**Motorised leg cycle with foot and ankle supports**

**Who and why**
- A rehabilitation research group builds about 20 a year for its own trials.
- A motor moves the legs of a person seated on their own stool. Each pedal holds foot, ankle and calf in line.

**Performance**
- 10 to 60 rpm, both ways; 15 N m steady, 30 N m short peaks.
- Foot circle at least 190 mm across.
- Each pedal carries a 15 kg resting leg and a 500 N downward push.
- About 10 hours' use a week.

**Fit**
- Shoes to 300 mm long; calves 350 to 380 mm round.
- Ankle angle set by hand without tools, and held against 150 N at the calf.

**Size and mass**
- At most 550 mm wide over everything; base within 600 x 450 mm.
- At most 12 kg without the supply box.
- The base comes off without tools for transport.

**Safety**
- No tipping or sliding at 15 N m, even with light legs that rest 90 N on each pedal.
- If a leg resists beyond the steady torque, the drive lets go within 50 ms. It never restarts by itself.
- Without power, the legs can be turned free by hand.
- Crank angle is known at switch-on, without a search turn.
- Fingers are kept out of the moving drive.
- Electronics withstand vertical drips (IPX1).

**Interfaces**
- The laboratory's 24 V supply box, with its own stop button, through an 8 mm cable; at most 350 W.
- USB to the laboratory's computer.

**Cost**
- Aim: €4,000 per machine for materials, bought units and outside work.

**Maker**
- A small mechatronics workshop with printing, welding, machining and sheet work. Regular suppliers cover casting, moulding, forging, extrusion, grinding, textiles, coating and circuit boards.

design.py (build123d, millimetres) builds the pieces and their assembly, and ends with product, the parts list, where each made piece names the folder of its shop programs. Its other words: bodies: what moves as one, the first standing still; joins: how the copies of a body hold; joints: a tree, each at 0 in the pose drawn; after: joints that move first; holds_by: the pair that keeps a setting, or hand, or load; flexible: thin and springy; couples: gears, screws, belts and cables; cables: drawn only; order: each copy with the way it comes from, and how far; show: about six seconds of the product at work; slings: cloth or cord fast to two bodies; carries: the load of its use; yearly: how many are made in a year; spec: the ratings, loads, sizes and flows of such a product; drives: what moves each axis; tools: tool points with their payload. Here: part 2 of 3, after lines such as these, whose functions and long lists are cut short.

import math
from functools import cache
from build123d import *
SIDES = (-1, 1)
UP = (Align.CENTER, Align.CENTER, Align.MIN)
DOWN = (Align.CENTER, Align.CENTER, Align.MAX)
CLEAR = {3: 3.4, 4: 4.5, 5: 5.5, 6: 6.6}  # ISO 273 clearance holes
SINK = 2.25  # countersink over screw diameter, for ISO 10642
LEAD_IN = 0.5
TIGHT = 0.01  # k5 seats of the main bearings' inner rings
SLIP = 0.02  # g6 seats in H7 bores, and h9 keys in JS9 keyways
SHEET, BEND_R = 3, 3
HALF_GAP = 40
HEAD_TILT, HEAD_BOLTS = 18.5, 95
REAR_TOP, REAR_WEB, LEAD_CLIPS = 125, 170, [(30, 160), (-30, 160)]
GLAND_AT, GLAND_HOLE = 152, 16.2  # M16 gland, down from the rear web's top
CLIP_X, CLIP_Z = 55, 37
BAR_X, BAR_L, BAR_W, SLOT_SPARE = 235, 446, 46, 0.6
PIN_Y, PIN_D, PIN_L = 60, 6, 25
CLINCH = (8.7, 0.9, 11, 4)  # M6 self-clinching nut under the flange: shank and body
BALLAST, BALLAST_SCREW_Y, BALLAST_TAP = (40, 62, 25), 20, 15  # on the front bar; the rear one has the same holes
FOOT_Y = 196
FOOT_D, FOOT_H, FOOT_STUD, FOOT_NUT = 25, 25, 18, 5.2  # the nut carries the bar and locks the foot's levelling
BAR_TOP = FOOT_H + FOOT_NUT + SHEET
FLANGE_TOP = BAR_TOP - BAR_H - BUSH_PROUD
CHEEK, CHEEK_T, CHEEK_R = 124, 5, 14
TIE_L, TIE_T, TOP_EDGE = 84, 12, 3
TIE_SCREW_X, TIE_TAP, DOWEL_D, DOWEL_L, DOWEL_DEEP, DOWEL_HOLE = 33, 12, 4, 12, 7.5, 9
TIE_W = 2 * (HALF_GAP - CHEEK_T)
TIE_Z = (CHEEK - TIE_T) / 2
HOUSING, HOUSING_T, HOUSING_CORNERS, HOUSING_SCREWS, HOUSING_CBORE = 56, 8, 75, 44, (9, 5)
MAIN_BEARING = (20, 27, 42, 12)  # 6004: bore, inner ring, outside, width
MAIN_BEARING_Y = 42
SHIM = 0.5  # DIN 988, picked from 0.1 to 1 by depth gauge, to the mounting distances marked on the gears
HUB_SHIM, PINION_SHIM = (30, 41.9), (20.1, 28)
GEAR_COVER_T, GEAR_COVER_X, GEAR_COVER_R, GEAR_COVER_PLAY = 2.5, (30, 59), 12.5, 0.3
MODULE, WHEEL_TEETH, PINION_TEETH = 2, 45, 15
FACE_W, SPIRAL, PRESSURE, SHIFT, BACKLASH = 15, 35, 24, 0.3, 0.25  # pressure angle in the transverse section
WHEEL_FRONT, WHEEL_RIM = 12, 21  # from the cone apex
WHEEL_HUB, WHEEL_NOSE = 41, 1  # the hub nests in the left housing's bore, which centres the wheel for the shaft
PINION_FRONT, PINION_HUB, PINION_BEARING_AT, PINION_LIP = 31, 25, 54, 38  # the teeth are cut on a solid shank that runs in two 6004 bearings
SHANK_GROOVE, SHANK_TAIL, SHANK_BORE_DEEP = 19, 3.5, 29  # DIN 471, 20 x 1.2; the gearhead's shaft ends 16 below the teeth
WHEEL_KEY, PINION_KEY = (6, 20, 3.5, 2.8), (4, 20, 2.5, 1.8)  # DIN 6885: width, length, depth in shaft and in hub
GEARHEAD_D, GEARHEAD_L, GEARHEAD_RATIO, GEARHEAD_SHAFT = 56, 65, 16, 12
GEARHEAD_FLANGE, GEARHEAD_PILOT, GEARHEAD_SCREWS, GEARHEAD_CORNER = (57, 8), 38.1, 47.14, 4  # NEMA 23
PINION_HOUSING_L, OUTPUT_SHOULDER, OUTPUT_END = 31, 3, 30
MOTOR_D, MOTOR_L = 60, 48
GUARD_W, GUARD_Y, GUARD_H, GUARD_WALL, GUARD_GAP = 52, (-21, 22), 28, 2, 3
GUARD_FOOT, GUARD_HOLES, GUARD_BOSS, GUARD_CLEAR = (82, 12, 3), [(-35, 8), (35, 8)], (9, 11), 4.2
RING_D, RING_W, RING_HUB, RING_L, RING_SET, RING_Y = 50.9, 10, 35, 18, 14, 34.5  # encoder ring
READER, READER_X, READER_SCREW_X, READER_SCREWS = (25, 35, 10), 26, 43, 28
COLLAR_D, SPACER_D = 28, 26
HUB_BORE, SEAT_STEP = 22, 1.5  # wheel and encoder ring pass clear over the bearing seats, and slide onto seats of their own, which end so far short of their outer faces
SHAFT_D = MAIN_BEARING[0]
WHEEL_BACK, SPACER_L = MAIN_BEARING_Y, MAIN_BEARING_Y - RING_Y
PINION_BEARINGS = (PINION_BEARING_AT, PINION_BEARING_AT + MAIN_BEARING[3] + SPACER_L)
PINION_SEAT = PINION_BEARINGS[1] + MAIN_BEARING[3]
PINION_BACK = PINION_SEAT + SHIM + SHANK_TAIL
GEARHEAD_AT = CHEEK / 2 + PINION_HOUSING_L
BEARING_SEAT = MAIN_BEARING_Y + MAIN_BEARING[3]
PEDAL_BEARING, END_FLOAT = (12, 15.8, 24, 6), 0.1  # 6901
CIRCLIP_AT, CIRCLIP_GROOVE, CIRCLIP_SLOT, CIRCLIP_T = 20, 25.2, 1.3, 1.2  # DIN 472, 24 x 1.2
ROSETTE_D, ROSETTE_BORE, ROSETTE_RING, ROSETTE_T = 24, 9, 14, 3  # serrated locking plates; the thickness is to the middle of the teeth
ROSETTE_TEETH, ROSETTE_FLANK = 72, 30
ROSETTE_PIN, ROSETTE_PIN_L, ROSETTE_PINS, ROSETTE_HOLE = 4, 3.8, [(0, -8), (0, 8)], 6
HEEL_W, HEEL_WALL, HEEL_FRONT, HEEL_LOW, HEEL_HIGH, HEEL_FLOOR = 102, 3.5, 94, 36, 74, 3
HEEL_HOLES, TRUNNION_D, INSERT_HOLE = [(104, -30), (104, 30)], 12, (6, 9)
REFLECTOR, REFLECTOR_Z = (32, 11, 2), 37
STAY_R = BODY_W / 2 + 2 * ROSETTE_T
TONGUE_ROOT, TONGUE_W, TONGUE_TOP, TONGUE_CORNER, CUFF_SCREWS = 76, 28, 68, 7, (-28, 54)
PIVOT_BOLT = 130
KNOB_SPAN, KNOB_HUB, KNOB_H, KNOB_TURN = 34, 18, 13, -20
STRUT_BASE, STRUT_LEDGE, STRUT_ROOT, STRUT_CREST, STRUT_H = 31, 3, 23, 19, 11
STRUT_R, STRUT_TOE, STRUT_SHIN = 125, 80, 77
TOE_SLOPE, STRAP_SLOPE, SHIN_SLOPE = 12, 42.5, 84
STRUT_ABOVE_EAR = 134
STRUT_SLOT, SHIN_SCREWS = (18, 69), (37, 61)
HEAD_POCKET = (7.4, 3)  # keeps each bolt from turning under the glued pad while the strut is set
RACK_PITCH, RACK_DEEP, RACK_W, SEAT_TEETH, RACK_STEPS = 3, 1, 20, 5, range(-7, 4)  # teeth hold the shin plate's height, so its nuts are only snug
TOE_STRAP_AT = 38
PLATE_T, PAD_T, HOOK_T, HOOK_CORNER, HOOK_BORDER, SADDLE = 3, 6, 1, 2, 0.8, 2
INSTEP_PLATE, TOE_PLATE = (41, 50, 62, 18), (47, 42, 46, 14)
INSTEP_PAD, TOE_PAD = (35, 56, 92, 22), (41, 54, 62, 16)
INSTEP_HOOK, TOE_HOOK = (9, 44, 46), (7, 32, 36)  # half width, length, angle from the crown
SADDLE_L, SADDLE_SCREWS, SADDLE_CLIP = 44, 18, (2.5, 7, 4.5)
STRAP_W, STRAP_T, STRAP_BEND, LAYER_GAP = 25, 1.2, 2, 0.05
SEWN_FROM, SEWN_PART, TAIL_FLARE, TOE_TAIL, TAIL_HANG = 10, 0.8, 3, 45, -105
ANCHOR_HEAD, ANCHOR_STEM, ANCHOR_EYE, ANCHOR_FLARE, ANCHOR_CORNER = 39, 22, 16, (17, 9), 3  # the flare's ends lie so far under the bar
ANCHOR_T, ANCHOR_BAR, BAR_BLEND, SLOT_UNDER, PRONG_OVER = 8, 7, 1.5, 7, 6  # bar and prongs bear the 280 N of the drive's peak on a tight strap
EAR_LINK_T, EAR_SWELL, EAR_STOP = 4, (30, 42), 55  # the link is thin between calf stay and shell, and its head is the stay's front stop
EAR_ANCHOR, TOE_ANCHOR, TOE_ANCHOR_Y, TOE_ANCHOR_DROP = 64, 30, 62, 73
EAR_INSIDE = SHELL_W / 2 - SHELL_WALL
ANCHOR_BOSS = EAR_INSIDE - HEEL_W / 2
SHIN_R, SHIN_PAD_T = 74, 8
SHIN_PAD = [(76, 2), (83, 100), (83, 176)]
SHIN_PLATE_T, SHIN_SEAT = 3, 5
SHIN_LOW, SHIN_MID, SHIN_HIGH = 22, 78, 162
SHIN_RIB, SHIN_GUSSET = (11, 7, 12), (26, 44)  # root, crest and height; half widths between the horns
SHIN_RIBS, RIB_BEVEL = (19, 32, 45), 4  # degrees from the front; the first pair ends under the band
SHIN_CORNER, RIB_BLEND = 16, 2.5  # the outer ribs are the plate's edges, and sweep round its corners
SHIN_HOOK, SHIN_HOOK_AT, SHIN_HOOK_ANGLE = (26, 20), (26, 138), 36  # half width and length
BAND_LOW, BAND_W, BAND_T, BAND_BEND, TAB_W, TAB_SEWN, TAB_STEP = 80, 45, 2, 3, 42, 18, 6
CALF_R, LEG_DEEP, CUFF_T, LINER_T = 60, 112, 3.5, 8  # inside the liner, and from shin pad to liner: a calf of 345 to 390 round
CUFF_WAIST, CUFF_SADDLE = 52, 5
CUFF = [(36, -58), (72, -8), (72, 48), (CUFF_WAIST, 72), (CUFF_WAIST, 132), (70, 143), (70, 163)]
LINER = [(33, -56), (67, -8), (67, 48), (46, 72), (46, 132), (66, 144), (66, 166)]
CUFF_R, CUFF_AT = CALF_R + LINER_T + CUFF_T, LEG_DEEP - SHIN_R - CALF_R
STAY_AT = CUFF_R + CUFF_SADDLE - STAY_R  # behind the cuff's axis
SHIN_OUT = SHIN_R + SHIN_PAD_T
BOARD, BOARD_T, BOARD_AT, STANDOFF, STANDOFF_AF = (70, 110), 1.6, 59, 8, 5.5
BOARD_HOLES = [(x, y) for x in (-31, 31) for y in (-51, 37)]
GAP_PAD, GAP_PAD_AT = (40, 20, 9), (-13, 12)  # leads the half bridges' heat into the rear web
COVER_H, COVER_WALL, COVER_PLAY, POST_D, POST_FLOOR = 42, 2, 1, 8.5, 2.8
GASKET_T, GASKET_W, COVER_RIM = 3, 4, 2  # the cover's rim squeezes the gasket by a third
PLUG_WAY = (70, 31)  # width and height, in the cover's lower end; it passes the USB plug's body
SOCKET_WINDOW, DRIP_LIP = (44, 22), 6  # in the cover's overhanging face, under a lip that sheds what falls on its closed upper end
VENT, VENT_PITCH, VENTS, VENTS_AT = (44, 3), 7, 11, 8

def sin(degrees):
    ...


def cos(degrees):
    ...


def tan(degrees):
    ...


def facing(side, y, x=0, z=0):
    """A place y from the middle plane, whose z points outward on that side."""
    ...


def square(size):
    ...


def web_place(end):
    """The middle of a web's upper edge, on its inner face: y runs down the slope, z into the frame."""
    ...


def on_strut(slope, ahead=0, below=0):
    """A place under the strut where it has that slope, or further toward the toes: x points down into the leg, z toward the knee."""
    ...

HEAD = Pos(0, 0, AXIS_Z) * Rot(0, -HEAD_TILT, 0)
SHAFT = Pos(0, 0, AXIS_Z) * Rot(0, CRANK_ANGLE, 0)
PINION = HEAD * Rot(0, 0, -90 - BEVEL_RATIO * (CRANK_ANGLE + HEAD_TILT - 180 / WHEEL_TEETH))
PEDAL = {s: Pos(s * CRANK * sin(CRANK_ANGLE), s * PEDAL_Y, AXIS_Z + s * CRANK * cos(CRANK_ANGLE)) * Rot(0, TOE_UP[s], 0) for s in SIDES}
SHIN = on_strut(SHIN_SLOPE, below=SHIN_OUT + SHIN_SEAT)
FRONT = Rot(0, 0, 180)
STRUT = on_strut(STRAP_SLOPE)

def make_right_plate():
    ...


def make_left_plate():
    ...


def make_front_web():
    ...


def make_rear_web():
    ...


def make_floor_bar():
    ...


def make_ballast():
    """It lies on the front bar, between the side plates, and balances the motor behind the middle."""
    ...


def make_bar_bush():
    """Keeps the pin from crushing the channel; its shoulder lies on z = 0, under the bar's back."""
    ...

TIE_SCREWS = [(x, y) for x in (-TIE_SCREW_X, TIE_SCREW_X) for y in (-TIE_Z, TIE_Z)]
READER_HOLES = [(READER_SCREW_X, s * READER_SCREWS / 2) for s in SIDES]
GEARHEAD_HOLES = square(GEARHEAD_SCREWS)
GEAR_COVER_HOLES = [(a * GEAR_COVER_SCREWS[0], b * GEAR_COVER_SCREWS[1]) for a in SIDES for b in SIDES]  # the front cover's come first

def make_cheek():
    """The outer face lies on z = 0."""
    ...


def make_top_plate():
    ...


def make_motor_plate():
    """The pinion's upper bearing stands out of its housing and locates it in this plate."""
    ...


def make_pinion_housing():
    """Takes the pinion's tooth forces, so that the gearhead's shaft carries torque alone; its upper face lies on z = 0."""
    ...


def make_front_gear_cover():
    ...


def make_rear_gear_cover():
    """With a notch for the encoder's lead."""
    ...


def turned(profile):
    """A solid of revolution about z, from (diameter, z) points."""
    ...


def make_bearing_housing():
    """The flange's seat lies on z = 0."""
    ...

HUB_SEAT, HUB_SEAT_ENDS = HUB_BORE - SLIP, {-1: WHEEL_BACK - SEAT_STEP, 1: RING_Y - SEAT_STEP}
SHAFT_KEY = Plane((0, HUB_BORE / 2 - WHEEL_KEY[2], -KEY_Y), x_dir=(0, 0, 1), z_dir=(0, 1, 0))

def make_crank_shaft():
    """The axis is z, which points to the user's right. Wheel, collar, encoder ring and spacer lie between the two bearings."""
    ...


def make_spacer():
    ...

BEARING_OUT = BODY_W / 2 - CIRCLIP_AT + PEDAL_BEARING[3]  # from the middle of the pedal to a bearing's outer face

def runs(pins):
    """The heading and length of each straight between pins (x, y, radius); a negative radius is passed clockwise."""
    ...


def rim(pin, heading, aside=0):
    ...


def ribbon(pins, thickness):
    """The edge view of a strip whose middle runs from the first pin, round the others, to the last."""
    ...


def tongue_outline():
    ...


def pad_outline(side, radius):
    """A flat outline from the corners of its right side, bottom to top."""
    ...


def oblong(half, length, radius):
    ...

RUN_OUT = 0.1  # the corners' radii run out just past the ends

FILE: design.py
def wrapped(flat, inside, thickness):
    """A flat outline bent round z to that inside radius, its middle on +x; its edges stay square to the sheet."""
    box, middle = flat.bounding_box(), inside + thickness / 2
    half = math.degrees(box.max.X / middle)
    side = [edge for edge in flat.edges() if min(v.X for v in edge.vertices()) > 0]
    low, high = Wire(side).vertices().sort_by(Axis.Y)[::len(side)]
    with BuildPart() as offcut:
        for far in (inside / 2, 2 * inside):
            seen = lambda x, z: (far * tan(math.degrees(x / middle) - half), z + RUN_OUT * (z - box.center().Y) / box.size.Y)
            with BuildSketch(Plane.YZ.offset(far)):
                with BuildLine():
                    for edge in side:
                        add(Edge.make_spline([seen((edge @ (k / 8)).X, (edge @ (k / 8)).Y) for k in range(9)], parameters=list(range(9))))
                    Polyline(seen(high.X, high.Y), seen(high.X, high.Y + 5), seen(box.max.X + 9, high.Y + 5), seen(box.max.X + 9, low.Y - 5), seen(low.X, low.Y - 5), seen(low.X, low.Y))
                make_face()
        loft(ruled=True)
    cutter = offcut.part.rotate(Axis.Z, half)
    with BuildPart() as sheet:
        with BuildSketch(Plane.XZ.rotated((0, 0, -half - 2))):
            with Locations((inside, box.min.Y)):
                Rectangle(thickness, box.size.Y, align=Align.MIN)
        revolve(axis=Axis.Z, revolution_arc=2 * half + 4)
        add([cutter, cutter.mirror(Plane.XZ)], mode=Mode.SUBTRACT)
    return sheet.part


CUFF_CORNER, SHIN_PAD_CORNER = 12, 24


def make_calf_cuff():
    """A saddle on its back lies in the stay's narrower hoop."""
    blank = wrapped(pad_outline(CUFF, CUFF_CORNER), CUFF_R - CUFF_T, CUFF_T)
    patch = wrapped(tongue_outline(), STAY_R - 2 * CUFF_SADDLE, 2 * CUFF_SADDLE)
    with BuildPart() as cuff:
        with Locations((STAY_AT, 0, 0)):
            add(patch)
        Cylinder(CUFF_R - 1, 4 * TONGUE_TOP, mode=Mode.SUBTRACT)
        add(blank)
        with Locations(*[Location((CUFF_R - CUFF_T + 0.3, 0, z), (0, -90, 0)) for z in CUFF_SCREWS]):
            CounterSinkHole(CLEAR[4] / 2, SINK * 4 / 2, 2 * CUFF_T + CUFF_SADDLE, 90)
    return cuff.part


def make_calf_liner():
    return wrapped(pad_outline(LINER, CUFF_CORNER), CALF_R, LINER_T)


def make_shin_pad():
    return wrapped(pad_outline(SHIN_PAD, SHIN_PAD_CORNER), SHIN_R, SHIN_PAD_T)


def make_shin_hook_tape():
    return wrapped(oblong(*SHIN_HOOK, HOOK_CORNER), SHIN_OUT, HOOK_T)


def tooth_outline(spare=0):
    """The end view of a tooth on the strut's seat, or with some to spare of its notch; it stands on x = 0."""
    root, crest = RACK_PITCH / 4 + RACK_DEEP / 4 + spare, RACK_PITCH / 4 - RACK_DEEP / 4 + spare
    with BuildSketch() as outline:
        Polygon((0, -root), (RACK_DEEP + 2 * spare, -crest), (RACK_DEEP + 2 * spare, crest), (0, root), align=None)
    return outline.sketch


def shin_section(angles):
    """The sleeve's end view, with a rib blended into it at each of these angles on both sides."""
    (root, crest, high), sleeve, past = SHIN_RIB, SHIN_OUT + SHIN_PLATE_T, max(angles) + 10
    with BuildSketch() as outline:
        with Locations(FRONT):
            Circle(sleeve)
        with Locations(*[Rot(0, 0, side * angle) for angle in angles for side in SIDES]):
            Polygon((SHIN_OUT + 1, -root / 2), (SHIN_OUT + high, -crest / 2), (SHIN_OUT + high, crest / 2), (SHIN_OUT + 1, root / 2), align=None)
        fillet([v for v in outline.vertices() if v.X > 0 and math.hypot(v.X, v.Y) < sleeve + 1], RIB_BLEND)
        Circle(SHIN_OUT, mode=Mode.SUBTRACT)
        Polygon((0, 0), (2 * sleeve, -2 * sleeve * tan(past)), (2 * sleeve, 2 * sleeve * tan(past)), align=None, mode=Mode.INTERSECT)
    return outline.sketch


def make_shin_plate():
    """A ribbed quarter sleeve whose two horns bridge the calf band; its middle lies on +x."""
    bridge, tall, tooth = BAND_LOW + BAND_W + 2, SHIN_HIGH - SHIN_LOW, tooth_outline()
    sections = [(SHIN_LOW, SHIN_MID, shin_section(SHIN_RIBS)), (SHIN_MID, SHIN_HIGH, shin_section(SHIN_RIBS[1:]))]
    with BuildPart() as offcut:
        with BuildSketch(Plane.YZ):
            with Locations((SHIN_RIB[0] / 2 - 1 - SHIN_CORNER, SHIN_LOW + tall / 2)):
                Rectangle(SHIN_OUT, 2 * tall, align=(Align.MIN, Align.CENTER))
                RectangleRounded(2 * SHIN_CORNER, tall + 2 * RUN_OUT, SHIN_CORNER - 1, mode=Mode.SUBTRACT)
        extrude(amount=2 * SHIN_OUT)
    cutter = offcut.part.rotate(Axis.Z, SHIN_RIBS[-1])
    with BuildPart() as plate:
        for low, top, section in sections:
            with BuildSketch(Plane.XY.offset(low)):
                add(section)
            extrude(amount=top - low)
        chamfer([e for e in plate.edges().filter_by(Plane.XY) if math.hypot(e.center().X, e.center().Y) > SHIN_OUT + SHIN_RIB[2] - RUN_OUT], RIB_BEVEL)
        add([cutter, cutter.mirror(Plane.XZ)], mode=Mode.SUBTRACT)
        with BuildSketch(Plane.YZ):
            half = [(SHIN_GUSSET[0], bridge - 1), (SHIN_GUSSET[1], SHIN_HIGH + 1)]
            Polygon(*half, *[(-y, z) for y, z in reversed(half)], align=None)
        extrude(amount=2 * SHIN_OUT, mode=Mode.SUBTRACT)
        with BuildSketch(Plane.XY.offset(SHIN_LOW)):  # the strut's seat
            Rectangle(SHIN_OUT + SHIN_SEAT, STRUT_BASE, align=(Align.MIN, Align.CENTER))
            Circle(SHIN_OUT + 1, mode=Mode.SUBTRACT)
        extrude(amount=SHIN_MID - SHIN_LOW)
        with BuildSketch(Plane.XZ):
            with Locations((SHIN_OUT + SHIN_SEAT, sum(SHIN_SCREWS) / 2)):
                with GridLocations(0, RACK_PITCH, 1, SEAT_TEETH):
                    add(tooth)
        extrude(amount=RACK_W / 2 - 0.5, both=True)
        with Locations(*[(0, 0, z) for z in SHIN_HOOK_AT]):  # room for the pad's hook tapes
            Cylinder(SHIN_OUT + HOOK_T, SHIN_HOOK[1] + 1, mode=Mode.SUBTRACT)
        with Locations((0, 0, SHIN_MID)):  # the band's way
            Cylinder(SHIN_OUT + BAND_T + 2.5, bridge - SHIN_MID, align=UP, mode=Mode.SUBTRACT)
        seats = [Location((SHIN_OUT + HEAD_POCKET[1], 0, z), (0, -90, 0)) for z in SHIN_SCREWS]
        with Locations(*seats):
            Hole(CLEAR[4] / 2, SHIN_SEAT)
        with BuildSketch(*[Plane(seat) for seat in seats]):
            RegularPolygon(HEAD_POCKET[0] / 2, 6, major_radius=False)
        extrude(amount=2 * HEAD_POCKET[1], mode=Mode.SUBTRACT)
    return plate.part


def make_strut():
    """A hat section that runs from the toes over the instep and up the shin; the origin lies under the instep strap."""
    at = lambda *where: STRUT.inverse() * on_strut(*where)
    tip, top, notch = at(TOE_SLOPE, STRUT_TOE), at(SHIN_SLOPE, -STRUT_SHIN), tooth_outline(0.05)
    with BuildPart() as strut:
        with BuildLine() as spine:
            Line(tip.position, at(TOE_SLOPE).position)
            ThreePointArc(at(TOE_SLOPE).position, (0, 0, 0), at(SHIN_SLOPE).position)
            Line(at(SHIN_SLOPE).position, top.position)
        with BuildSketch(Plane(tip)) as hat:
            half = [(0, STRUT_BASE / 2), (-STRUT_LEDGE, STRUT_BASE / 2), (-STRUT_LEDGE, STRUT_ROOT / 2), (-STRUT_H, STRUT_CREST / 2)]
            Polygon(*half, *[(x, -y) for x, y in reversed(half)], align=None)
            fillet(hat.vertices().group_by(Axis.X)[0], 1.5)
        sweep(path=spine.line)
        for end in (tip, top):  # bevelled ends
            with Locations(end * Pos(-STRUT_H, 0, 0) * Rot(0, 45, 0)):
                Box(5, STRUT_BASE, 5, mode=Mode.SUBTRACT)
        with BuildSketch(Plane(at(SHIN_SLOPE, -sum(STRUT_SLOT) / 2) * Rot(0, -90, 0))):
            SlotOverall(STRUT_SLOT[1] - STRUT_SLOT[0], CLEAR[4])
        extrude(amount=STRUT_H, mode=Mode.SUBTRACT)
        with BuildSketch(Plane(at(SHIN_SLOPE, -sum(SHIN_SCREWS) / 2) * FRONT * Rot(90, 0, 0))):
            with Locations(*[(0, step * RACK_PITCH) for step in RACK_STEPS]):
                add(notch)
        extrude(amount=RACK_W / 2, both=True, mode=Mode.SUBTRACT)
        for saddle in (at(STRAP_SLOPE), at(TOE_SLOPE, TOE_STRAP_AT)):
            with Locations(*[saddle * Location((0, 0, s * SADDLE_SCREWS / 2), (0, 90, 0)) for s in SIDES]):
                Hole(2.4 / 2, 9)  # pilots for screws for plastics
    return strut.part


def saddle_plate(size, tape, bent):
    """A plate that spreads the strut's push over the shoe; clips at its ends hold the strut in line."""
    inside, half, length, corner = size
    seat, (clip_t, clip_l, clip_h) = inside + PLATE_T + SADDLE, SADDLE_CLIP
    blank = wrapped(oblong(half, length, corner), inside, PLATE_T + HOOK_BORDER)
    field = wrapped(oblong(tape[0] + 0.5, tape[1] + 1, HOOK_CORNER), inside + PLATE_T, 2 * HOOK_T)
    with BuildPart() as plate:
        add(blank)
        for side in SIDES:  # each hook tape lies inside a raised border
            add(field, rotation=(0, 0, side * tape[2]), mode=Mode.SUBTRACT)
        with BuildSketch():
            Rectangle(seat + 2 * bent, STRUT_BASE, align=(Align.MIN, Align.CENTER))
            Circle(inside + 1, mode=Mode.SUBTRACT)
        extrude(amount=SADDLE_L / 2, both=True)
        if bent:
            with Locations(Location((seat + STRUT_R, 0, 0), (90, 0, 0))):
                Cylinder(STRUT_R, 2 * STRUT_BASE, mode=Mode.SUBTRACT)
        with BuildSketch(*[Plane.XY.offset(s * (SADDLE_L - clip_l) / 2) for s in SIDES]):
            with Locations(*[(0, s * (STRUT_BASE / 2 + 0.3 + clip_t / 2)) for s in SIDES]):
                Rectangle(seat + clip_h, clip_t, align=(Align.MIN, Align.CENTER))
            Circle(inside + 1, mode=Mode.SUBTRACT)
        extrude(amount=clip_l / 2, both=True)
        with Locations(*[Location((inside + 0.2, 0, s * SADDLE_SCREWS / 2), (0, -90, 0)) for s in SIDES]):
            CounterSinkHole(CLEAR[3] / 2, 3.1, 8, 90)
            Cylinder(3.1, 1, align=UP, mode=Mode.SUBTRACT)
    return plate.part


def make_instep_plate():
    return saddle_plate(INSTEP_PLATE, INSTEP_HOOK, True)


def make_toe_plate():
    return saddle_plate(TOE_PLATE, TOE_HOOK, False)


def make_instep_pad():
    return wrapped(oblong(*INSTEP_PAD[1:]), INSTEP_PAD[0], PAD_T)


def make_toe_pad():
    return wrapped(oblong(*TOE_PAD[1:]), TOE_PAD[0], PAD_T)


def make_instep_hook_tape():
    return wrapped(oblong(*INSTEP_HOOK[:2], HOOK_CORNER), INSTEP_PLATE[0] + PLATE_T, HOOK_T)


def make_toe_hook_tape():
    return wrapped(oblong(*TOE_HOOK[:2], HOOK_CORNER), TOE_PLATE[0] + PLATE_T, HOOK_T)


# ---- Straps ----


def anchor(length, eye):
    """A link about z = 0 whose stem runs along y and forks; a round bar for the strap is blended into both prongs."""
    slot, r = STRAP_W / 2 + BAR_BLEND, ANCHOR_BAR / 2
    with BuildPart() as link:
        with BuildSketch() as flat:
            half = [(eye / 2, 0), (ANCHOR_STEM / 2, length - ANCHOR_FLARE[0]), (ANCHOR_HEAD / 2, length - ANCHOR_FLARE[1]), (ANCHOR_HEAD / 2, length + PRONG_OVER)]
            Polygon(*half, *[(-x, y) for x, y in reversed(half)], align=None)
            fillet(flat.vertices().filter_by_position(Axis.Y, length - ANCHOR_FLARE[1] - 1, 2 * length), ANCHOR_CORNER)
            with Locations((0, length - SLOT_UNDER)):
                RectangleRounded(2 * slot, 4 * SLOT_UNDER, BAR_BLEND, align=(Align.CENTER, Align.MIN), mode=Mode.SUBTRACT)
        extrude(amount=ANCHOR_T / 2, both=True)
        with BuildSketch(Plane((0, length, 0))):
            with BuildLine():
                rise = r + BAR_BLEND
                Polyline((-slot, rise), (-slot - 1, rise), (-slot - 1, 0), (slot + 1, 0), (slot + 1, rise), (slot, rise))
                RadiusArc((slot, rise), (STRAP_W / 2, r), BAR_BLEND)
                Line((STRAP_W / 2, r), (-STRAP_W / 2, r))
                RadiusArc((-STRAP_W / 2, r), (-slot, rise), BAR_BLEND)
            make_face()
        revolve(axis=Axis((0, length, 0), (1, 0, 0)))
        Box(2 * ANCHOR_HEAD, 4 * length, ANCHOR_T, mode=Mode.INTERSECT)
    return link.part


def make_ear_anchor():
    """The link's back lies on z = 0."""
    link, proud = anchor(EAR_ANCHOR, ANCHOR_EYE + 4), (ANCHOR_T - EAR_LINK_T) / 2
    with BuildPart() as part:
        with Locations((0, 0, EAR_LINK_T / 2)):
            add(link)
        with BuildSketch(Plane.YZ):
            Polygon((0, 0), (0, -proud), (EAR_SWELL[1], -proud), (EAR_SWELL[0], 0), align=None)
            Polygon((0, EAR_LINK_T), (EAR_STOP, EAR_LINK_T), (EAR_STOP + proud, EAR_LINK_T + proud), (0, EAR_LINK_T + proud), align=None)
        extrude(amount=ANCHOR_HEAD, both=True, mode=Mode.SUBTRACT)
        Cylinder(ANCHOR_EYE / 2 + 2, EAR_LINK_T, align=UP)
        Cylinder(ANCHOR_EYE / 2, ANCHOR_BOSS, align=UP)  # spans the calf stay's way, and is its rear stop
        Hole(TRUNNION_D / 2 + 0.25)
    return part.part


def make_toe_anchor():
    link = anchor(TOE_ANCHOR, ANCHOR_STEM)
    with BuildPart() as part:
        add(link)
        chamfer(part.faces().sort_by(Axis.Y)[0].edges(), LEAD_IN)
        with Locations(Rot(90, 0, 0)):
            Hole(2.3 / 2, 10.5)  # pilot for a 2.9 tapping screw
    return part.part


def along(pin, heading, length, inward=0, radius=0):
    """A pin so far on from where a straight leaves another, and so far to its left."""
    x, y = rim(pin, heading, -inward)
    return x + length * cos(heading), y + length * sin(heading), radius


def strap_pins(bars, bar_y, crown, plate, tail=0, lift=0):
    """A foot strap's way: from a sewn loop on the first bar over plate and strut, round the second bar, and back over itself, where hook and loop close it.

    The tail hangs on past the first bar.
    """
    loop, bend, layer, sleeve = (ANCHOR_BAR + STRAP_T) / 2, STRAP_BEND + STRAP_T / 2, STRAP_T + LAYER_GAP, plate[0] + PLATE_T
    saddle = (0, crown - SADDLE - sleeve, -(sleeve + HOOK_T + STRAP_T / 2))
    over = [saddle, *[(s * (STRUT_CREST / 2 - STRAP_BEND + 0.4), crown + STRUT_H + lift - STRAP_BEND, -bend) for s in SIDES], saddle]
    fixed, free = ((x, bar_y, loop) for x in bars)
    (rise, run), = runs([fixed, saddle])
    sewn = [along(fixed, rise, SEWN_PART * run, layer), along(fixed, rise, SEWN_FROM, layer + bend, -bend)]
    back = [(x, y, layer - radius) for x, y, radius in reversed(over[1:-1] if tail else over)]
    past = (bars[0], bar_y, loop + TAIL_FLARE)
    (fall, _), = runs([back[-1], past])
    return [*sewn, fixed, *over, free, *back, *([past, along(past, TAIL_HANG, tail)] if tail else [along(past, fall, 0)])]


INSTEP_STRAP = strap_pins((-(HEEL_W + EAR_LINK_T) / 2, EAR_INSIDE - EAR_LINK_T / 2), EAR_ANCHOR, STRUT_ABOVE_EAR, INSTEP_PLATE, lift=0.7)
TOE_STRAP = strap_pins((-TOE_ANCHOR_Y, TOE_ANCHOR_Y), TOE_ANCHOR, TOE_ANCHOR_DROP, TOE_PLATE, TOE_TAIL)


def over_edges(centre, radius, angle, outside):
    """Pins over one edge of a curved piece, round it, and over its other edge; a negative radius lies on the shin's side."""
    reach = math.copysign(abs(radius) - BAND_BEND + 0.1, radius)
    edges = [(centre + reach * cos(angle), s * reach * sin(angle), BAND_BEND + outside) for s in SIDES]
    return [edges[0], (centre, 0, abs(radius) + outside), edges[1]]


WAIST_ANGLE = math.degrees(CUFF_WAIST / (CUFF_R - CUFF_T / 2))
ON_SHIN = over_edges(0, -SHIN_OUT, math.degrees(SHIN_PAD[-1][0] / (SHIN_R + SHIN_PAD_T / 2)), BAND_T / 2)
FIRST_LAP, SECOND_LAP = (over_edges(CUFF_AT, CUFF_R, WAIST_ANGLE, outside) for outside in (BAND_T / 2, 1.5 * BAND_T + LAYER_GAP))
(SEAM, SEAM_RUN), = runs([FIRST_LAP[-1], ON_SHIN[0]])
CALF_BAND = [along(FIRST_LAP[1], 100 - WAIST_ANGLE, -2), *FIRST_LAP[1:], *ON_SHIN, *SECOND_LAP, along(SECOND_LAP[-1], SEAM, TAB_SEWN)]
TAB_FACE, TAB_BEND = (BAND_T + STRAP_T) / 2, STRAP_BEND + STRAP_T / 2
BAND_TAB = [along(SECOND_LAP[-1], SEAM, 0, -TAB_FACE), along(SECOND_LAP[-1], SEAM, TAB_SEWN + 1, TAB_BEND - TAB_FACE, TAB_BEND),
            along(FIRST_LAP[-1], SEAM, TAB_SEWN + TAB_STEP, -TAB_FACE - TAB_BEND, -TAB_BEND), along(FIRST_LAP[-1], SEAM, SEAM_RUN - 4, -TAB_FACE)]


def webbing(pins, thickness, width):
    edge_view = ribbon(pins, thickness)
    with BuildPart() as strip:
        extrude(edge_view, width / 2, both=True)
    return strip.part


def make_instep_strap():
    return webbing(INSTEP_STRAP, STRAP_T, STRAP_W)


def make_toe_strap():
    return webbing(TOE_STRAP, STRAP_T, STRAP_W)


def make_calf_band():
    return webbing(CALF_BAND, BAND_T, BAND_W)


def make_band_tab():
    return webbing(BAND_TAB, STRAP_T, TAB_W)


# ---- Drive board ----

BOARD_CORNER, BOARD_HOLE = 3, 3.2


def make_drive_board():
    with BuildPart() as board:
        with BuildSketch():
            RectangleRounded(*BOARD, BOARD_CORNER)
            with Locations(*BOARD_HOLES):
                Circle(BOARD_HOLE / 2, mode=Mode.SUBTRACT)
        extrude(amount=BOARD_T)
    return board.part


COVER_ROOM = [size + 2 * COVER_PLAY for size in BOARD]


def make_board_cover():
    """It hangs under the rear web, drip-proof to IPX1: its upper end, toward -y, is shut, and all its openings face downward."""
    room, floor = COVER_ROOM, STANDOFF + BOARD_T
    with BuildPart() as cover:
        with BuildSketch(Plane.XY.offset(COVER_RIM)):
            RectangleRounded(room[0] + 2 * COVER_WALL, room[1] + 2 * COVER_WALL, BOARD_CORNER + COVER_WALL)
        extrude(amount=COVER_H - COVER_RIM)
        fillet(cover.edges().group_by(Axis.Z)[-1], COVER_WALL)
        with BuildSketch():
            RectangleRounded(*room, BOARD_CORNER)
        extrude(amount=COVER_H - COVER_WALL, mode=Mode.SUBTRACT)
        with Locations((0, -room[1] / 2, COVER_H - COVER_WALL)):  # drip lip
            Box(room[0] - 2 * BOARD_CORNER, COVER_WALL, COVER_WALL + DRIP_LIP, align=(Align.CENTER, Align.MAX, Align.MIN))
        with Locations(*[(x, y, floor) for x, y in BOARD_HOLES]):  # posts that press the board onto its standoffs
            Cylinder(POST_D / 2, COVER_H - floor - 1, align=UP)
        with Locations(*[(x, y, COVER_H) for x, y in BOARD_HOLES]):
            CounterBoreHole(CLEAR[3] / 2, 3, COVER_H - floor - POST_FLOOR)
        with Locations((0, room[1] / 2, 0)):
            Box(PLUG_WAY[0], 3 * COVER_WALL, PLUG_WAY[1], align=UP, mode=Mode.SUBTRACT)
        with BuildSketch(Plane.XY.offset(COVER_H)):  # the sockets' window and the vents
            with Locations((0, -BOARD[1] / 2)):
                RectangleRounded(*SOCKET_WINDOW, BOARD_CORNER, align=(Align.CENTER, Align.MIN))
            with Locations((0, VENTS_AT)):
                with GridLocations(0, VENT_PITCH, 1, VENTS):
                    SlotOverall(*VENT)
        extrude(amount=-COVER_WALL, mode=Mode.SUBTRACT)
    return cover.part


def gasket_outline():
    """Under the cover's upper end and both its sides; the lower end stays open, and drains."""
    wide, long = (size + COVER_WALL + GASKET_W for size in COVER_ROOM)
    with BuildSketch() as outline:
        RectangleRounded(wide, long, BOARD_CORNER + GASKET_W)
        RectangleRounded(wide - 2 * GASKET_W, long - 2 * GASKET_W, BOARD_CORNER, mode=Mode.SUBTRACT)
        with Locations((0, BOARD[1] / 2 - BOARD_CORNER)):
            Rectangle(wide, long, align=(Align.CENTER, Align.MIN), mode=Mode.SUBTRACT)
    return outline.sketch


def make_cover_gasket():
    outline = gasket_outline()
    with BuildPart() as gasket:
        extrude(outline, GASKET_T)
    return gasket.part


# ---- Bought parts ----

KEY_AF = {3: 2, 4: 2.5, 5: 3, 6: 4}
BUTTON_HEAD = {3: (5.7, 1.65), 4: (7.6, 2.2), 5: (9.5, 2.75), 6: (10.5, 3.3)}  # ISO 7380
SOCKET_HEAD = {3: (5.5, 3, 2.5), 5: (8.5, 5, 4)}  # ISO 4762
NUT = {4: (7, 3.2, 5), 6: (10, 5.2, 7), 8: (13, 6.8, 9.2)}  # ISO 10511: across flats, hexagon, height


def shank(d, length):
    return [(0, -length), (0.8 * d, -length), (d, 0.1 * d - length)]


def with_socket(blank, top, across, deep):
    with BuildPart() as screw:
        add(blank)
        with BuildSketch(Plane.XY.offset(top)):
            RegularPolygon(across / 2, 6, major_radius=False)
        extrude(amount=-deep, mode=Mode.SUBTRACT)
    return screw.part


def domed(d, length, across, high, land, crown):
    with BuildPart() as screw:
        with BuildSketch(Plane.XZ):
            with BuildLine():
                Polyline((crown / 2, high), (0, high), *[(x / 2, z) for x, z in shank(d, length)], (d / 2, 0), (across / 2, 0), (across / 2, land))
                RadiusArc((across / 2, land), (crown / 2, high), -across / 2)
            make_face()
        revolve(axis=Axis.Z)
    return screw.part


def make_button_screw(d, length):
    across, high = BUTTON_HEAD[d]
    return with_socket(domed(d, length, across, high, 0.15 * high, 0.8 * d), high, KEY_AF[d], 0.6 * high)


def make_socket_screw(d, length):
    across, high, key = SOCKET_HEAD[d]
    return with_socket(turned([*shank(d, length), (d, 0), (across, 0), (across, 0.9 * high), (across - 0.2 * high, high), (0, high)]), high, key, 0.55 * high)


def make_sunk_screw(d, length, head=2.24):
    return with_socket(turned([*shank(d, length), (d, (1 - head) * d / 2), (head * d, 0), (0, 0)]), 0, KEY_AF[d], 0.44 * d)


def make_pan_screw(d, length, across, high):
    blank = domed(d, length, across, high, 0.45 * high, 0.6 * across)
    with BuildPart() as screw:
        add(blank)
        with Locations((0, 0, high)):
            for angle in (0, 90):
                Box(0.9 * d, 0.2 * d, 0.6 * high, rotation=(0, 0, angle), align=DOWN, mode=Mode.SUBTRACT)
    return screw.part


def make_set_screw():
    return with_socket(turned([*shank(4, 6), (4, 0), (0, 0)]), 0, 2, 2)


def hexagon(across, low, high):
    blank = turned([(0, low), (across, low), (1.16 * across, low + 0.05 * across), (1.16 * across, high - 0.05 * across), (across, high), (0, high)])
    with BuildPart() as prism:
        with BuildSketch(Plane.XY.offset(low)):
            RegularPolygon(across / 2, 6, major_radius=False)
        extrude(amount=high - low)
        add(blank, mode=Mode.INTERSECT)
    return prism.part


def make_lock_nut(d):
    across, flats, high = NUT[d]
    body = hexagon(across, 0, flats)
    with BuildPart() as nut:
        add(body)
        with Locations((0, 0, flats)):
            Cone(0.47 * across, 0.4 * across, high - flats, align=UP)
        Hole(d / 2)
    return nut.part


def make_nut(d, across, high):
    body = hexagon(across, 0, high)
    with BuildPart() as nut:
        add(body)
        Hole(d / 2)
    return nut.part


def make_hexagon_bolt(d, length, across, high):
    parts = [hexagon(across, 0, high), turned([*shank(d, length), (d, 0), (0, 0)])]
    with BuildPart() as bolt:
        add(parts)
    return bolt.part


def make_ring(bore, outside, high):
    return turned([(bore, 0), (outside, 0), (outside, high), (bore, high)])


def make_inner_ring(bearing):
    bore, land, _, width = bearing
    return make_ring(bore, land, width)


def make_outer_ring(bearing):
    """With its balls and both seals."""
    _, land, outside, width = bearing
    race = outside - (land - bearing[0])
    return turned([(land + 0.6, 0.3), (race, 0.3), (race, 0), (outside, 0), (outside, width), (race, width), (race, width - 0.3), (land + 0.6, width - 0.3)])


def make_dowel():
    return turned([(0, 0), (DOWEL_D - 0.8, 0), (DOWEL_D, 0.4), (DOWEL_D, DOWEL_L - 0.4), (DOWEL_D - 0.8, DOWEL_L), (0, DOWEL_L)])


def make_key(size):
    with BuildPart() as key:
        with BuildSketch():
            SlotOverall(size[1], size[0])
        extrude(amount=size[0])
        chamfer(key.faces().filter_by(Axis.Z).edges(), 0.25)
    return key.part


def make_circlip():
    with BuildPart() as ring:
        with BuildSketch():
            Circle(CIRCLIP_GROOVE / 2)
            with Locations((0, -0.5)):
                Circle(10.5, mode=Mode.SUBTRACT)
            with Locations((-4.4, -9.6), (4.4, -9.6)):
                Circle(1.9)
                Circle(1, mode=Mode.SUBTRACT)
            Rectangle(5.2, CIRCLIP_GROOVE, align=(Align.CENTER, Align.MAX), mode=Mode.SUBTRACT)
        extrude(amount=CIRCLIP_T)
    return ring.part


def make_shank_circlip():
    with BuildPart() as ring:
        with BuildSketch():
            with Locations((0, 0.5)):
                Circle(11.6)
            with Locations((-3.8, -10.9), (3.8, -10.9)):
                Circle(2)
                Circle(1, mode=Mode.SUBTRACT)
            Circle(SHANK_GROOVE / 2, mode=Mode.SUBTRACT)
            Rectangle(3.8, SHANK_GROOVE + 8, align=(Align.CENTER, Align.MAX), mode=Mode.SUBTRACT)
        extrude(amount=CIRCLIP_T)
    return ring.part


def make_clinch_nut():
    shank_d, shank_l, body_d, body_l = CLINCH
    return turned([(6, -shank_l), (shank_d, -shank_l), (shank_d, 0), (body_d, 0), (body_d, body_l), (6, body_l)])


def make_rosette():
    """Its back lies on z = 0, over two drive pins; the teeth stand a quarter pitch off the pins, so that two plates mesh face to face."""
    half = 180 / ROSETTE_TEETH
    with BuildPart() as groove:
        for r in (ROSETTE_RING / 2 - 1, ROSETTE_D / 2 + 1):
            wide, deep = r * tan(half), r * tan(half) / tan(ROSETTE_FLANK)
            with BuildSketch(Plane.YZ.offset(r)):
                Polygon((0, ROSETTE_T - deep / 2), (wide, ROSETTE_T + deep / 2), (-wide, ROSETTE_T + deep / 2), align=None)
        loft(ruled=True)
    tip = lambda d: (d, ROSETTE_T + 0.4 * d / 2 * tan(half) / tan(ROSETTE_FLANK))
    blank = turned([(ROSETTE_BORE, 0), (ROSETTE_D, 0), tip(ROSETTE_D), tip(ROSETTE_RING), (ROSETTE_RING, ROSETTE_T - 1), (ROSETTE_BORE, ROSETTE_T - 1)])
    with BuildPart() as plate:
        add(blank)
        with PolarLocations(0, ROSETTE_TEETH, half / 2):
            add(groove.part, mode=Mode.SUBTRACT)
        with Locations(*ROSETTE_PINS):
            Cylinder(ROSETTE_PIN / 2, ROSETTE_PIN_L, align=DOWN)
        chamfer(plate.edges().group_by(Axis.Z)[0], 0.3)
    return plate.part


def make_end_cap():
    d = PEDAL_BEARING[2]
    return turned([(0, 0), (d - 4, 0), (d - 4, -6), (d - 1, -6), (d + 0.4, -5), (d + 0.4, 0), (d + 2, 0), (d + 2, 0.8), (d, 1.4), (0, 1.4)])


def make_insert():
    return turned([(5, 0), (6, 0), (6, -8), (5, -8)])

def make_carriage_bolt():
    blank = domed(6, PIVOT_BOLT, 16, 3.5, 0.5, 3)
    with BuildPart() as bolt:
        add(blank)
        Box(6, 6, 4, align=DOWN)
    return bolt.part


def make_wing_knob():
    with BuildPart() as knob:
        Cone(KNOB_HUB / 2 - 2, KNOB_HUB / 2, KNOB_H, align=UP)
        with BuildSketch(Plane.XY.offset(5)):
            Ellipse(KNOB_SPAN / 2, KNOB_HUB / 2 - 1)
            RectangleRounded(KNOB_SPAN, 9, 3.5)
        extrude(amount=KNOB_H - 5.5)
        with Locations((0, 0, KNOB_H)):
            Hole(KNOB_HUB / 2 - 2, 1)
        with Locations(Rot(180, 0, 0)):
            Hole(6 / 2, KNOB_H - 2.5)
    return knob.part


def make_knob_cap():
    return turned([(0, KNOB_H - 1), (KNOB_HUB - 4, KNOB_H - 1), (KNOB_HUB - 4, KNOB_H), (KNOB_HUB - 9, KNOB_H + 0.6), (0, KNOB_H + 0.7)])


def make_reflector():
    with BuildPart() as reflector:
        Box(REFLECTOR[1], REFLECTOR[0], REFLECTOR[2], align=UP)
        chamfer(reflector.edges().group_by(Axis.Z)[-1], 0.6)
    return reflector.part


PIN_RING, PIN_HANDLE = (13, 3), (30, 13, 27)


def make_lock_pin():
    """The stem and its button, which draws the thread's segments in: the pin is pushed home, and half a turn clamps it."""
    top = PIN_HANDLE[2]
    return turned([*shank(PIN_D, PIN_L), (PIN_D, top - 1), (9, top - 1), (9, top), (5, top), (5, top + 1.5), (0, top + 1.5)])


def make_lock_pin_ring():
    return make_ring(PIN_D, *PIN_RING)


def make_lock_pin_handle():
    length, width, top = PIN_HANDLE
    with BuildPart() as handle:
        with BuildSketch(Plane.XY.offset(top - 13)):
            RectangleRounded(12, 11, 5)
        with BuildSketch(Plane.XY.offset(top - 5)):
            RectangleRounded(length, width, 5)
        loft()
        extrude(handle.faces().sort_by(Axis.Z)[-1], 5)
        fillet(handle.edges().group_by(Axis.Z)[-1], 1.5)
        with Locations((0, 0, PIN_RING[1])):
            Cylinder(5.4, top - 12 - PIN_RING[1], align=UP)
        with Locations((0, 0, top)):
            CounterBoreHole(PIN_D / 2, 9 / 2, 1)
    return handle.part


def make_foot_stud():
    return turned([(0, -1.5), (FOOT_D - 2, -1.5), (FOOT_D - 2, 0), (6, 0), (6, FOOT_STUD - 0.6), (4.8, FOOT_STUD), (0, FOOT_STUD)])


def make_foot():
    return turned([(0, -FOOT_H), (FOOT_D - 6, -FOOT_H), (FOOT_D - 4, 1 - FOOT_H), (FOOT_D, 0), (FOOT_D - 2, 0), (FOOT_D - 2, -1.5), (0, -1.5)])


def bevel_gear(teeth, mate, shift, hand, blank):
    """Spiral bevel teeth, cut into a blank that lies below the cone's apex."""
    cone, reach = math.degrees(math.atan2(teeth, mate)), MODULE * math.hypot(teeth, mate) / 2
    pitch_r = reach * tan(cone)  # of the equivalent spur gear
    involute = lambda r: (lambda a: math.tan(a) - a)(math.acos(min(pitch_r * cos(PRESSURE) / r, 1)))
    gap = MODULE * (math.pi / 2 - 2 * shift * tan(PRESSURE)) + BACKLASH / 2
    flank = []
    for height in (shift - 1.05, shift, shift + 1.05):
        r = pitch_r + MODULE * height
        angle = gap / 2 / pitch_r + involute(r) - involute(pitch_r)
        flank.append((r * math.sin(angle), r * math.cos(angle) - pitch_r))
    with BuildPart() as space:
        for k in (0.6, 0.72, 0.84, 0.96, 1.08):
            twist = hand * math.degrees(tan(SPIRAL) / sin(cone) * math.log(k / 0.84))
            section = Plane((k * reach * sin(cone), 0, -k * reach * cos(cone)), x_dir=(0, 1, 0), z_dir=(sin(cone), 0, -cos(cone)))
            with BuildSketch(Plane(Rot(0, 0, twist) * section.location)):
                with BuildLine():
                    for s in SIDES:
                        ThreePointArc(*[(s * k * x, k * y) for x, y in flank])
                    for x, y in flank[::2]:
                        Line((-k * x, k * y), (k * x, k * y))
                make_face()
        loft()
    with BuildPart() as gear:
        add(blank)
        with PolarLocations(0, teeth):
            add(space.part, mode=Mode.SUBTRACT)
    return gear.part


def cone_point(teeth, mate, k, height):
    """The (diameter, z) of a point so many modules above the pitch cone, at the fraction k of its length."""
    cone = math.degrees(math.atan2(teeth, mate))
    return k * MODULE * (teeth + 2 * height * cos(cone)), k * MODULE * (height * sin(cone) - mate / 2)


TOE_END = 1 - FACE_W / (MODULE * math.hypot(WHEEL_TEETH, PINION_TEETH) / 2)


def make_mesh_guard():
    """A hood over the pinion that keeps fingers out of the mesh; it stands on z = 0."""
    (near, far), foot_y = GUARD_Y, GUARD_HOLES[0][1]
    toe, heel = (cone_point(WHEEL_TEETH, PINION_TEETH, k, 0.85 - SHIFT) for k in (TOE_END, 1))
    wheel = turned([(0, toe[1] + GUARD_GAP), (toe[0], toe[1] + GUARD_GAP), (heel[0] + 2 * GUARD_GAP, heel[1] + GUARD_GAP), (heel[0] + 2 * GUARD_GAP, -WHEEL_BACK), (0, -WHEEL_BACK)])
    with BuildPart() as guard:
        with Locations((0, far, 0)):
            Box(GUARD_W, far - near, GUARD_H, align=(Align.CENTER, Align.MAX, Align.MIN))
        fillet(guard.edges().filter_by(Axis.Y).group_by(Axis.Z)[-1], 2 * GUARD_WALL)
        with BuildSketch():
            with Locations((0, foot_y)):
                RectangleRounded(*GUARD_FOOT[:2], 3)
        extrude(amount=GUARD_FOOT[2])
        with Locations(*GUARD_HOLES):
            Cylinder(GUARD_BOSS[0] / 2, GUARD_BOSS[1], align=UP)
            Hole(2.8 / 2, GUARD_BOSS[1] - 2)  # pilots for 3.5 tapping screws
        with BuildSketch(Plane.XZ.offset(GUARD_WALL - far)):
            RectangleRounded(GUARD_W - 2 * GUARD_WALL, 2 * (GUARD_H - GUARD_WALL), GUARD_WALL)
        extrude(amount=far - near, mode=Mode.SUBTRACT)
        with Locations(facing(1, 0, 0, CHEEK / 2 - TIE_T)):
            add(wheel, mode=Mode.SUBTRACT)
    return guard.part


def keyed(gear, bore, key, back, length):
    """With a keyway that runs so far in from its back."""
    with BuildPart() as part:
        add(gear)
        with Locations((0, 0, -back)):
            Box(bore / 2 + key[3], key[0] + SLIP, length, align=(Align.MIN, Align.CENTER, Align.MIN), mode=Mode.SUBTRACT)
    return part.part


def make_bevel_wheel():
    at = lambda k, height: cone_point(WHEEL_TEETH, PINION_TEETH, k, height)
    rim_d, toe, hub_end, c = at(1, -2.2)[0], at(TOE_END, -2), WHEEL_NOSE - WHEEL_BACK, 2 * LEAD_IN
    blank = turned([(HUB_BORE, -WHEEL_FRONT - c), (HUB_BORE + 2 * c, -WHEEL_FRONT), (toe[0] - 4, -WHEEL_FRONT), toe, at(TOE_END, 0.85 - SHIFT), at(1, 0.85 - SHIFT), at(1, -2.2), (rim_d - 4, -WHEEL_RIM),
                    (WHEEL_HUB, -WHEEL_RIM), (WHEEL_HUB, hub_end + c), (WHEEL_HUB - 2 * c, hub_end), (SPACER_D, hub_end), (SPACER_D, -WHEEL_BACK), (HUB_BORE, -WHEEL_BACK)])
    return keyed(bevel_gear(WHEEL_TEETH, PINION_TEETH, -SHIFT, 1, blank), HUB_BORE, WHEEL_KEY, WHEEL_BACK, WHEEL_BACK)


def make_bevel_pinion():
    at = lambda k, height: cone_point(PINION_TEETH, WHEEL_TEETH, k, height)
    heel, seat, shoulder, groove, bore, c = at(1, -1.3), SHAFT_D + TIGHT, SHIM - PINION_BEARING_AT, -PINION_SEAT - SHIM, GEARHEAD_SHAFT + TIGHT, LEAD_IN
    blank = turned([(0, -PINION_FRONT), (at(TOE_END, -1)[0], -PINION_FRONT), at(TOE_END, 0.85 + SHIFT), at(1, 0.85 + SHIFT), heel, (PINION_HUB, heel[1]), (PINION_HUB, shoulder), (seat, shoulder),
                    (seat, groove), (SHANK_GROOVE, groove), (SHANK_GROOVE, groove - CIRCLIP_SLOT), (seat, groove - CIRCLIP_SLOT), (seat, c - PINION_BACK), (seat - 2 * c, -PINION_BACK),
                    (bore + 2 * c, -PINION_BACK), (bore, c - PINION_BACK), (bore, SHANK_BORE_DEEP - PINION_BACK), (0, SHANK_BORE_DEEP - PINION_BACK)])
    return keyed(bevel_gear(PINION_TEETH, WHEEL_TEETH, SHIFT, -1, blank), GEARHEAD_SHAFT, PINION_KEY, PINION_BACK, SHANK_BORE_DEEP)


OUTPUT_KEY = Plane((GEARHEAD_SHAFT / 2 - PINION_KEY[2], 0, OUTPUT_END - PINION_KEY[1] / 2 - 2), x_dir=(0, 0, 1), z_dir=(1, 0, 0))


def make_gearhead():
    d, pilot = GEARHEAD_D, GEARHEAD_PILOT - 0.02
    seams = [point for z in (-12, 10 - GEARHEAD_L) for point in ((d, z), (d - 1, z - 0.4), (d, z - 0.8))]
    blank = turned([(0, -10), (15.2, -10), (15.2, 3), (pilot - 1, 3), (pilot, 2.5), (pilot, 0), (d, 0), *seams, (d, -GEARHEAD_L), (0, -GEARHEAD_L)])
    with BuildPart() as gearhead:
        add(blank)
        with BuildSketch():
            RectangleRounded(GEARHEAD_FLANGE[0], GEARHEAD_FLANGE[0], GEARHEAD_CORNER)
            Circle(GEARHEAD_PILOT / 2, mode=Mode.SUBTRACT)
            with Locations(*GEARHEAD_HOLES):
                Circle(CLEAR[5] / 2, mode=Mode.SUBTRACT)
        extrude(amount=-GEARHEAD_FLANGE[1])
    return gearhead.part


def make_motor():
    top, end = -GEARHEAD_L, -GEARHEAD_L - MOTOR_L
    blank = turned([(0, top), (MOTOR_D - 4, top), (MOTOR_D, top - 2), (MOTOR_D, top - 10), (MOTOR_D - 2, top - 10), (MOTOR_D - 2, end + 12), (MOTOR_D, end + 12), (MOTOR_D, end + 3), (MOTOR_D - 6, end), (0, end)])
    with BuildPart() as motor:
        add(blank)
        with Locations((MOTOR_D / 4, 0, end)):  # outlets of the phase lead and the Hall lead
            with GridLocations(0, 20, 1, 2):
                Cylinder(5, 5, align=DOWN)
    return motor.part


def make_output_shaft():
    blank = turned([(0, -10), (15, -10), (15, OUTPUT_SHOULDER), (GEARHEAD_SHAFT, OUTPUT_SHOULDER), (GEARHEAD_SHAFT, OUTPUT_END - 0.5), (GEARHEAD_SHAFT - 1, OUTPUT_END), (0, OUTPUT_END)])
    with BuildPart() as shaft:
        add(blank)
        with BuildSketch(OUTPUT_KEY):
            SlotOverall(PINION_KEY[1], PINION_KEY[0])
        extrude(amount=PINION_KEY[0], mode=Mode.SUBTRACT)
    return shaft.part


RING_SCREWS = [Rot(0, 0, angle) * Location((HUB_SEAT / 2 + 6, 0, RING_SET), (0, 90, 0)) for angle in (0, 90)]


def make_encoder_ring():
    blank = turned([(HUB_BORE, 0), (RING_D, 0), (RING_D, RING_W), (RING_HUB, RING_W), (RING_HUB, RING_L - 0.5), (RING_HUB - 1, RING_L), (HUB_BORE + 2 * LEAD_IN, RING_L), (HUB_BORE, RING_L - LEAD_IN)])
    with BuildPart() as ring:
        add(blank)
        with Locations(*RING_SCREWS):
            Cylinder(4 / 2, RING_HUB / 2, mode=Mode.SUBTRACT)
    return ring.part


def make_encoder_reader():
    with BuildPart() as reader:
        with Locations((READER_X, 0)):
            Box(*READER, align=(Align.MIN, Align.CENTER, Align.MIN))
        fillet(reader.edges().filter_by(Axis.Z), 1.5)
        with Locations(*[(x, y, READER[2]) for x, y in READER_HOLES]):
            CounterBoreHole(CLEAR[3] / 2, 2.9, 3.2)
        with Locations(Location((READER_X + READER[0], 0, READER[2] / 2), (0, 90, 0))):
            Cylinder(3.5, 4, align=UP)
    return reader.part


def make_gland():
    """Body, seal and dome nut; the seat lies on z = 0."""
    parts = [hexagon(19, 0, 5.5), hexagon(19, 6.5, 15), turned([(0, -8), (15, -8), (16, -7.5), (16, 15), (18, 15), (17, 20), (12, 23), (0, 23)])]
    with BuildPart() as gland:
        add(parts)
        Hole(8.2 / 2)
    return gland.part


def make_standoff():
    with BuildPart() as standoff:
        Cylinder(0.59 * STANDOFF_AF, STANDOFF, align=UP)
        chamfer(standoff.edges().filter_by(GeomType.CIRCLE), 0.08 * STANDOFF_AF)
        with BuildSketch():
            RegularPolygon(STANDOFF_AF / 2, 6, major_radius=False, rotation=30)
        extrude(amount=STANDOFF, mode=Mode.INTERSECT)
        Hole(3 / 2)  # M3
    return standoff.part


def make_gap_pad():
    with BuildPart() as pad:
        Box(*GAP_PAD, align=DOWN)
    return pad.part


MOTOR_LEAD, THIN_LEAD, CLIP_T, CLIP_REACH = 6, 4, 1.2, 11


def clip_axis(d):
    return d / 2 + CLIP_T + 0.1


def make_cable_clip(d):
    """The screw stands on the z axis; the lead runs along x."""
    with BuildPart() as clip:
        with BuildSketch(Plane.YZ):
            with Locations((-5, 0)):
                Rectangle(CLIP_REACH + 5, 2 * CLIP_T, align=Align.MIN)
            with Locations((CLIP_REACH, clip_axis(d))):
                Circle(d / 2 + CLIP_T)
                Circle(d / 2, mode=Mode.SUBTRACT)
        extrude(amount=5, both=True)
        Hole(4.4 / 2)
    return clip.part


# ---- Places ----

ENDS = [(end, side) for end in SIDES for side in SIDES]
GEARHEAD = HEAD * Pos(0, 0, -GEARHEAD_AT)
GUARD = HEAD * Pos(0, 0, TIE_T - CHEEK / 2)
OUTPUT = PINION * Pos(0, 0, -GEARHEAD_AT)
FLIP = Rot(180, 0, 0)
RING = SHAFT * facing(1, RING_Y) * FLIP
READ = HEAD * facing(1, TIE_W / 2) * FLIP
CLIP = facing(1, HALF_GAP, CLIP_X, CLIP_Z) * FLIP
USB_CLIP, STOP_CLIP = (web_place(1) * Pos(x, y) * Rot(0, 0, math.copysign(90, x)) for x, y in LEAD_CLIPS)
GLAND = web_place(1) * Pos(0, GLAND_AT, 0)
BAND = SHIN * Pos(0, 0, BAND_LOW + BAND_W / 2)
OUTWARD = Rot(0, 90, 0)  # z along +x
INWARD = Rot(0, -90, 0)


def across(side):
    """x outward on that side, y up."""
    return Location(Plane((0, 0, 0), x_dir=(0, side, 0), z_dir=(side, 0, 0)))


def upright(side):
    """y up, z outward on that side."""
    return Location(Plane((0, 0, 0), x_dir=(-side, 0, 0), z_dir=(0, side, 0)))


def on_pedals(piece, *places):
    return [PEDAL[s] * place * piece for s in SIDES for place in places]


def on_spindles(piece, *spots):
    """Copies on each pedal's axis, so far outward from its middle."""
    return [PEDAL[s] * facing(s, y) * piece for s in SIDES for y in spots]


if __name__ == "__main__":
    pins = [Pos(end * BAR_X, side * PIN_Y, BAR_TOP) for end, side in ENDS]
    feet = [Pos(end * BAR_X, side * FOOT_Y, FOOT_H) for end, side in ENDS]
    bearing_spots = (-BEARING_OUT, BEARING_OUT - PEDAL_BEARING[3])
    nut_spot = BEARING_OUT + END_FLOAT
    once = cache(lambda make, *sizes: make(*sizes))
    assembly = Compound(children=[
        Pos(0, -HALF_GAP, 0) * make_left_plate(),  # Left side plate-1
        Pos(0, HALF_GAP, 0) * make_right_plate(),  # Right side plate-1
        web_place(-1) * make_front_web(),  # Front web-1
        web_place(1) * make_rear_web(),  # Rear web-1
        *[Pos(end * BAR_X, 0, BAR_TOP) * once(make_floor_bar) for end in SIDES],  # Floor bar
        Pos(-BAR_X, 0, BAR_TOP) * make_ballast(),  # Ballast-1
        *[Pos(-BAR_X, s * BALLAST_SCREW_Y, BAR_TOP - SHEET) * FLIP * once(make_button_screw, 6, 16) for s in SIDES],  # Ballast screw
        *[place * once(make_foot_stud) for place in feet],  # Foot stud
        *[place * once(make_foot) for place in feet],  # Rubber foot
        *[place * once(make_nut, 6, 10, FOOT_NUT) for place in feet],  # Foot nut
        *[place * Pos(0, 0, -SHEET) * once(make_bar_bush) for place in pins],  # Bar bush
        *[place * Pos(0, 0, FLANGE_TOP - SHEET - BAR_TOP) * FLIP * once(make_clinch_nut) for place in pins],  # Clinch nut
        *[place * once(make_lock_pin) for place in pins],  # Threaded lock pin
        *[place * once(make_lock_pin_ring) for place in pins],  # Lock pin ring
        *[place * once(make_lock_pin_handle) for place in pins],  # Lock pin handle
        *[HEAD * facing(s, HALF_GAP) * once(make_cheek) for s in SIDES],  # Cheek
        HEAD * Pos(0, 0, TIE_Z) * make_top_plate(),  # Top plate-1
        HEAD * Pos(0, 0, -TIE_Z) * make_motor_plate(),  # Motor plate-1
        *[HEAD * facing(s, TIE_W / 2 - DOWEL_DEEP, 0, b * TIE_Z) * once(make_dowel) for s in SIDES for b in SIDES],  # Dowel
        *[HEAD * facing(s, HALF_GAP, x, z) * once(make_sunk_screw, 4, 12) for s in SIDES for x, z in TIE_SCREWS],  # Cheek screw
        *[HEAD * facing(s, TIE_W / 2, x, z) * FLIP * once(make_button_screw, 6, 16) for s in SIDES for x, z in square(HEAD_BOLTS)],  # Head bolt
        *[HEAD * facing(s, HALF_GAP + SHEET, x, z) * once(make_lock_nut, 6) for s in SIDES for x, z in square(HEAD_BOLTS)],  # Head nut
        *[HEAD * facing(s, HALF_GAP) * once(make_bearing_housing) for s in SIDES],  # Bearing housing
        *[HEAD * facing(s, HALF_GAP + HOUSING_T - HOUSING_CBORE[1], x, z) * once(make_socket_screw, 5, 8) for s in SIDES for x, z in square(HOUSING_SCREWS)],  # Housing screw
        *[HEAD * facing(s, MAIN_BEARING_Y) * once(make_outer_ring, MAIN_BEARING) for s in SIDES],  # Main bearing outer
        *[HEAD * facing(s, MAIN_BEARING_Y) * once(make_inner_ring, MAIN_BEARING) for s in SIDES],  # Main bearing inner
        *[HEAD * facing(s, BEARING_SEAT) * once(make_ring, *HUB_SHIM, SHIM) for s in SIDES],  # Shaft shim
        HEAD * Pos(0, 0, -CHEEK / 2) * make_pinion_housing(),  # Pinion housing-1
        *[HEAD * Pos(0, 0, -z) * FLIP * once(make_outer_ring, MAIN_BEARING) for z in PINION_BEARINGS],  # Pinion bearing outer
        *[HEAD * Pos(0, 0, -z) * FLIP * once(make_inner_ring, MAIN_BEARING) for z in PINION_BEARINGS],  # Pinion bearing inner
        GEARHEAD * make_gearhead(),  # Gearhead-1
        GEARHEAD * make_motor(),  # Motor-1
        OUTPUT * make_output_shaft(),  # Output shaft-1
        *[GEARHEAD * Pos(x, y, -GEARHEAD_FLANGE[1]) * FLIP * once(make_socket_screw, 5, 50) for x, y in GEARHEAD_HOLES],  # Gearhead screw
        GUARD * make_mesh_guard(),  # Mesh guard-1
        *[GUARD * Pos(x, y, -TIE_T) * FLIP * once(make_pan_screw, 3.5, 19, 6.6, 2.9) for x, y in GUARD_HOLES],  # Guard screw
        HEAD * FRONT * make_front_gear_cover(),  # Front gear cover-1
        HEAD * make_rear_gear_cover(),  # Rear gear cover-1
        *[HEAD * Pos(x, y, b * (CHEEK / 2 + GEAR_COVER_T)) * Rot(90 - 90 * b, 0, 0) * once(make_button_screw, 4, 12) for b in SIDES for x, y in GEAR_COVER_HOLES],  # Gear cover screw
        *[PINION * Pos(0, 0, -z) * once(make_ring, *PINION_SHIM, SHIM) for z in (PINION_BEARING_AT, PINION_SEAT + SHIM)],  # Pinion shim
        OUTPUT * OUTPUT_KEY.location * make_key(PINION_KEY),  # Pinion key-1
        PINION * make_bevel_pinion(),  # Bevel pinion-1
        PINION * Pos(0, 0, -PINION_SEAT - SHIM) * FLIP * make_shank_circlip(),  # Pinion circlip-1
        SHAFT * facing(1, 0) * make_crank_shaft(),  # Crank shaft-1
        SHAFT * facing(1, 0) * SHAFT_KEY.location * make_key(WHEEL_KEY),  # Wheel key-1
        SHAFT * facing(1, 0) * Rot(0, 0, 90) * make_bevel_wheel(),  # Bevel wheel-1
        *[place * once(make_spacer) for place in (SHAFT * facing(1, RING_Y), PINION * Pos(0, 0, -PINION_BEARINGS[1]))],  # Spacer
        RING * make_encoder_ring(),  # Encoder ring-1
        *[RING * place * once(make_set_screw) for place in RING_SCREWS],  # Ring set screw
        READ * make_encoder_reader(),  # Encoder reader-1
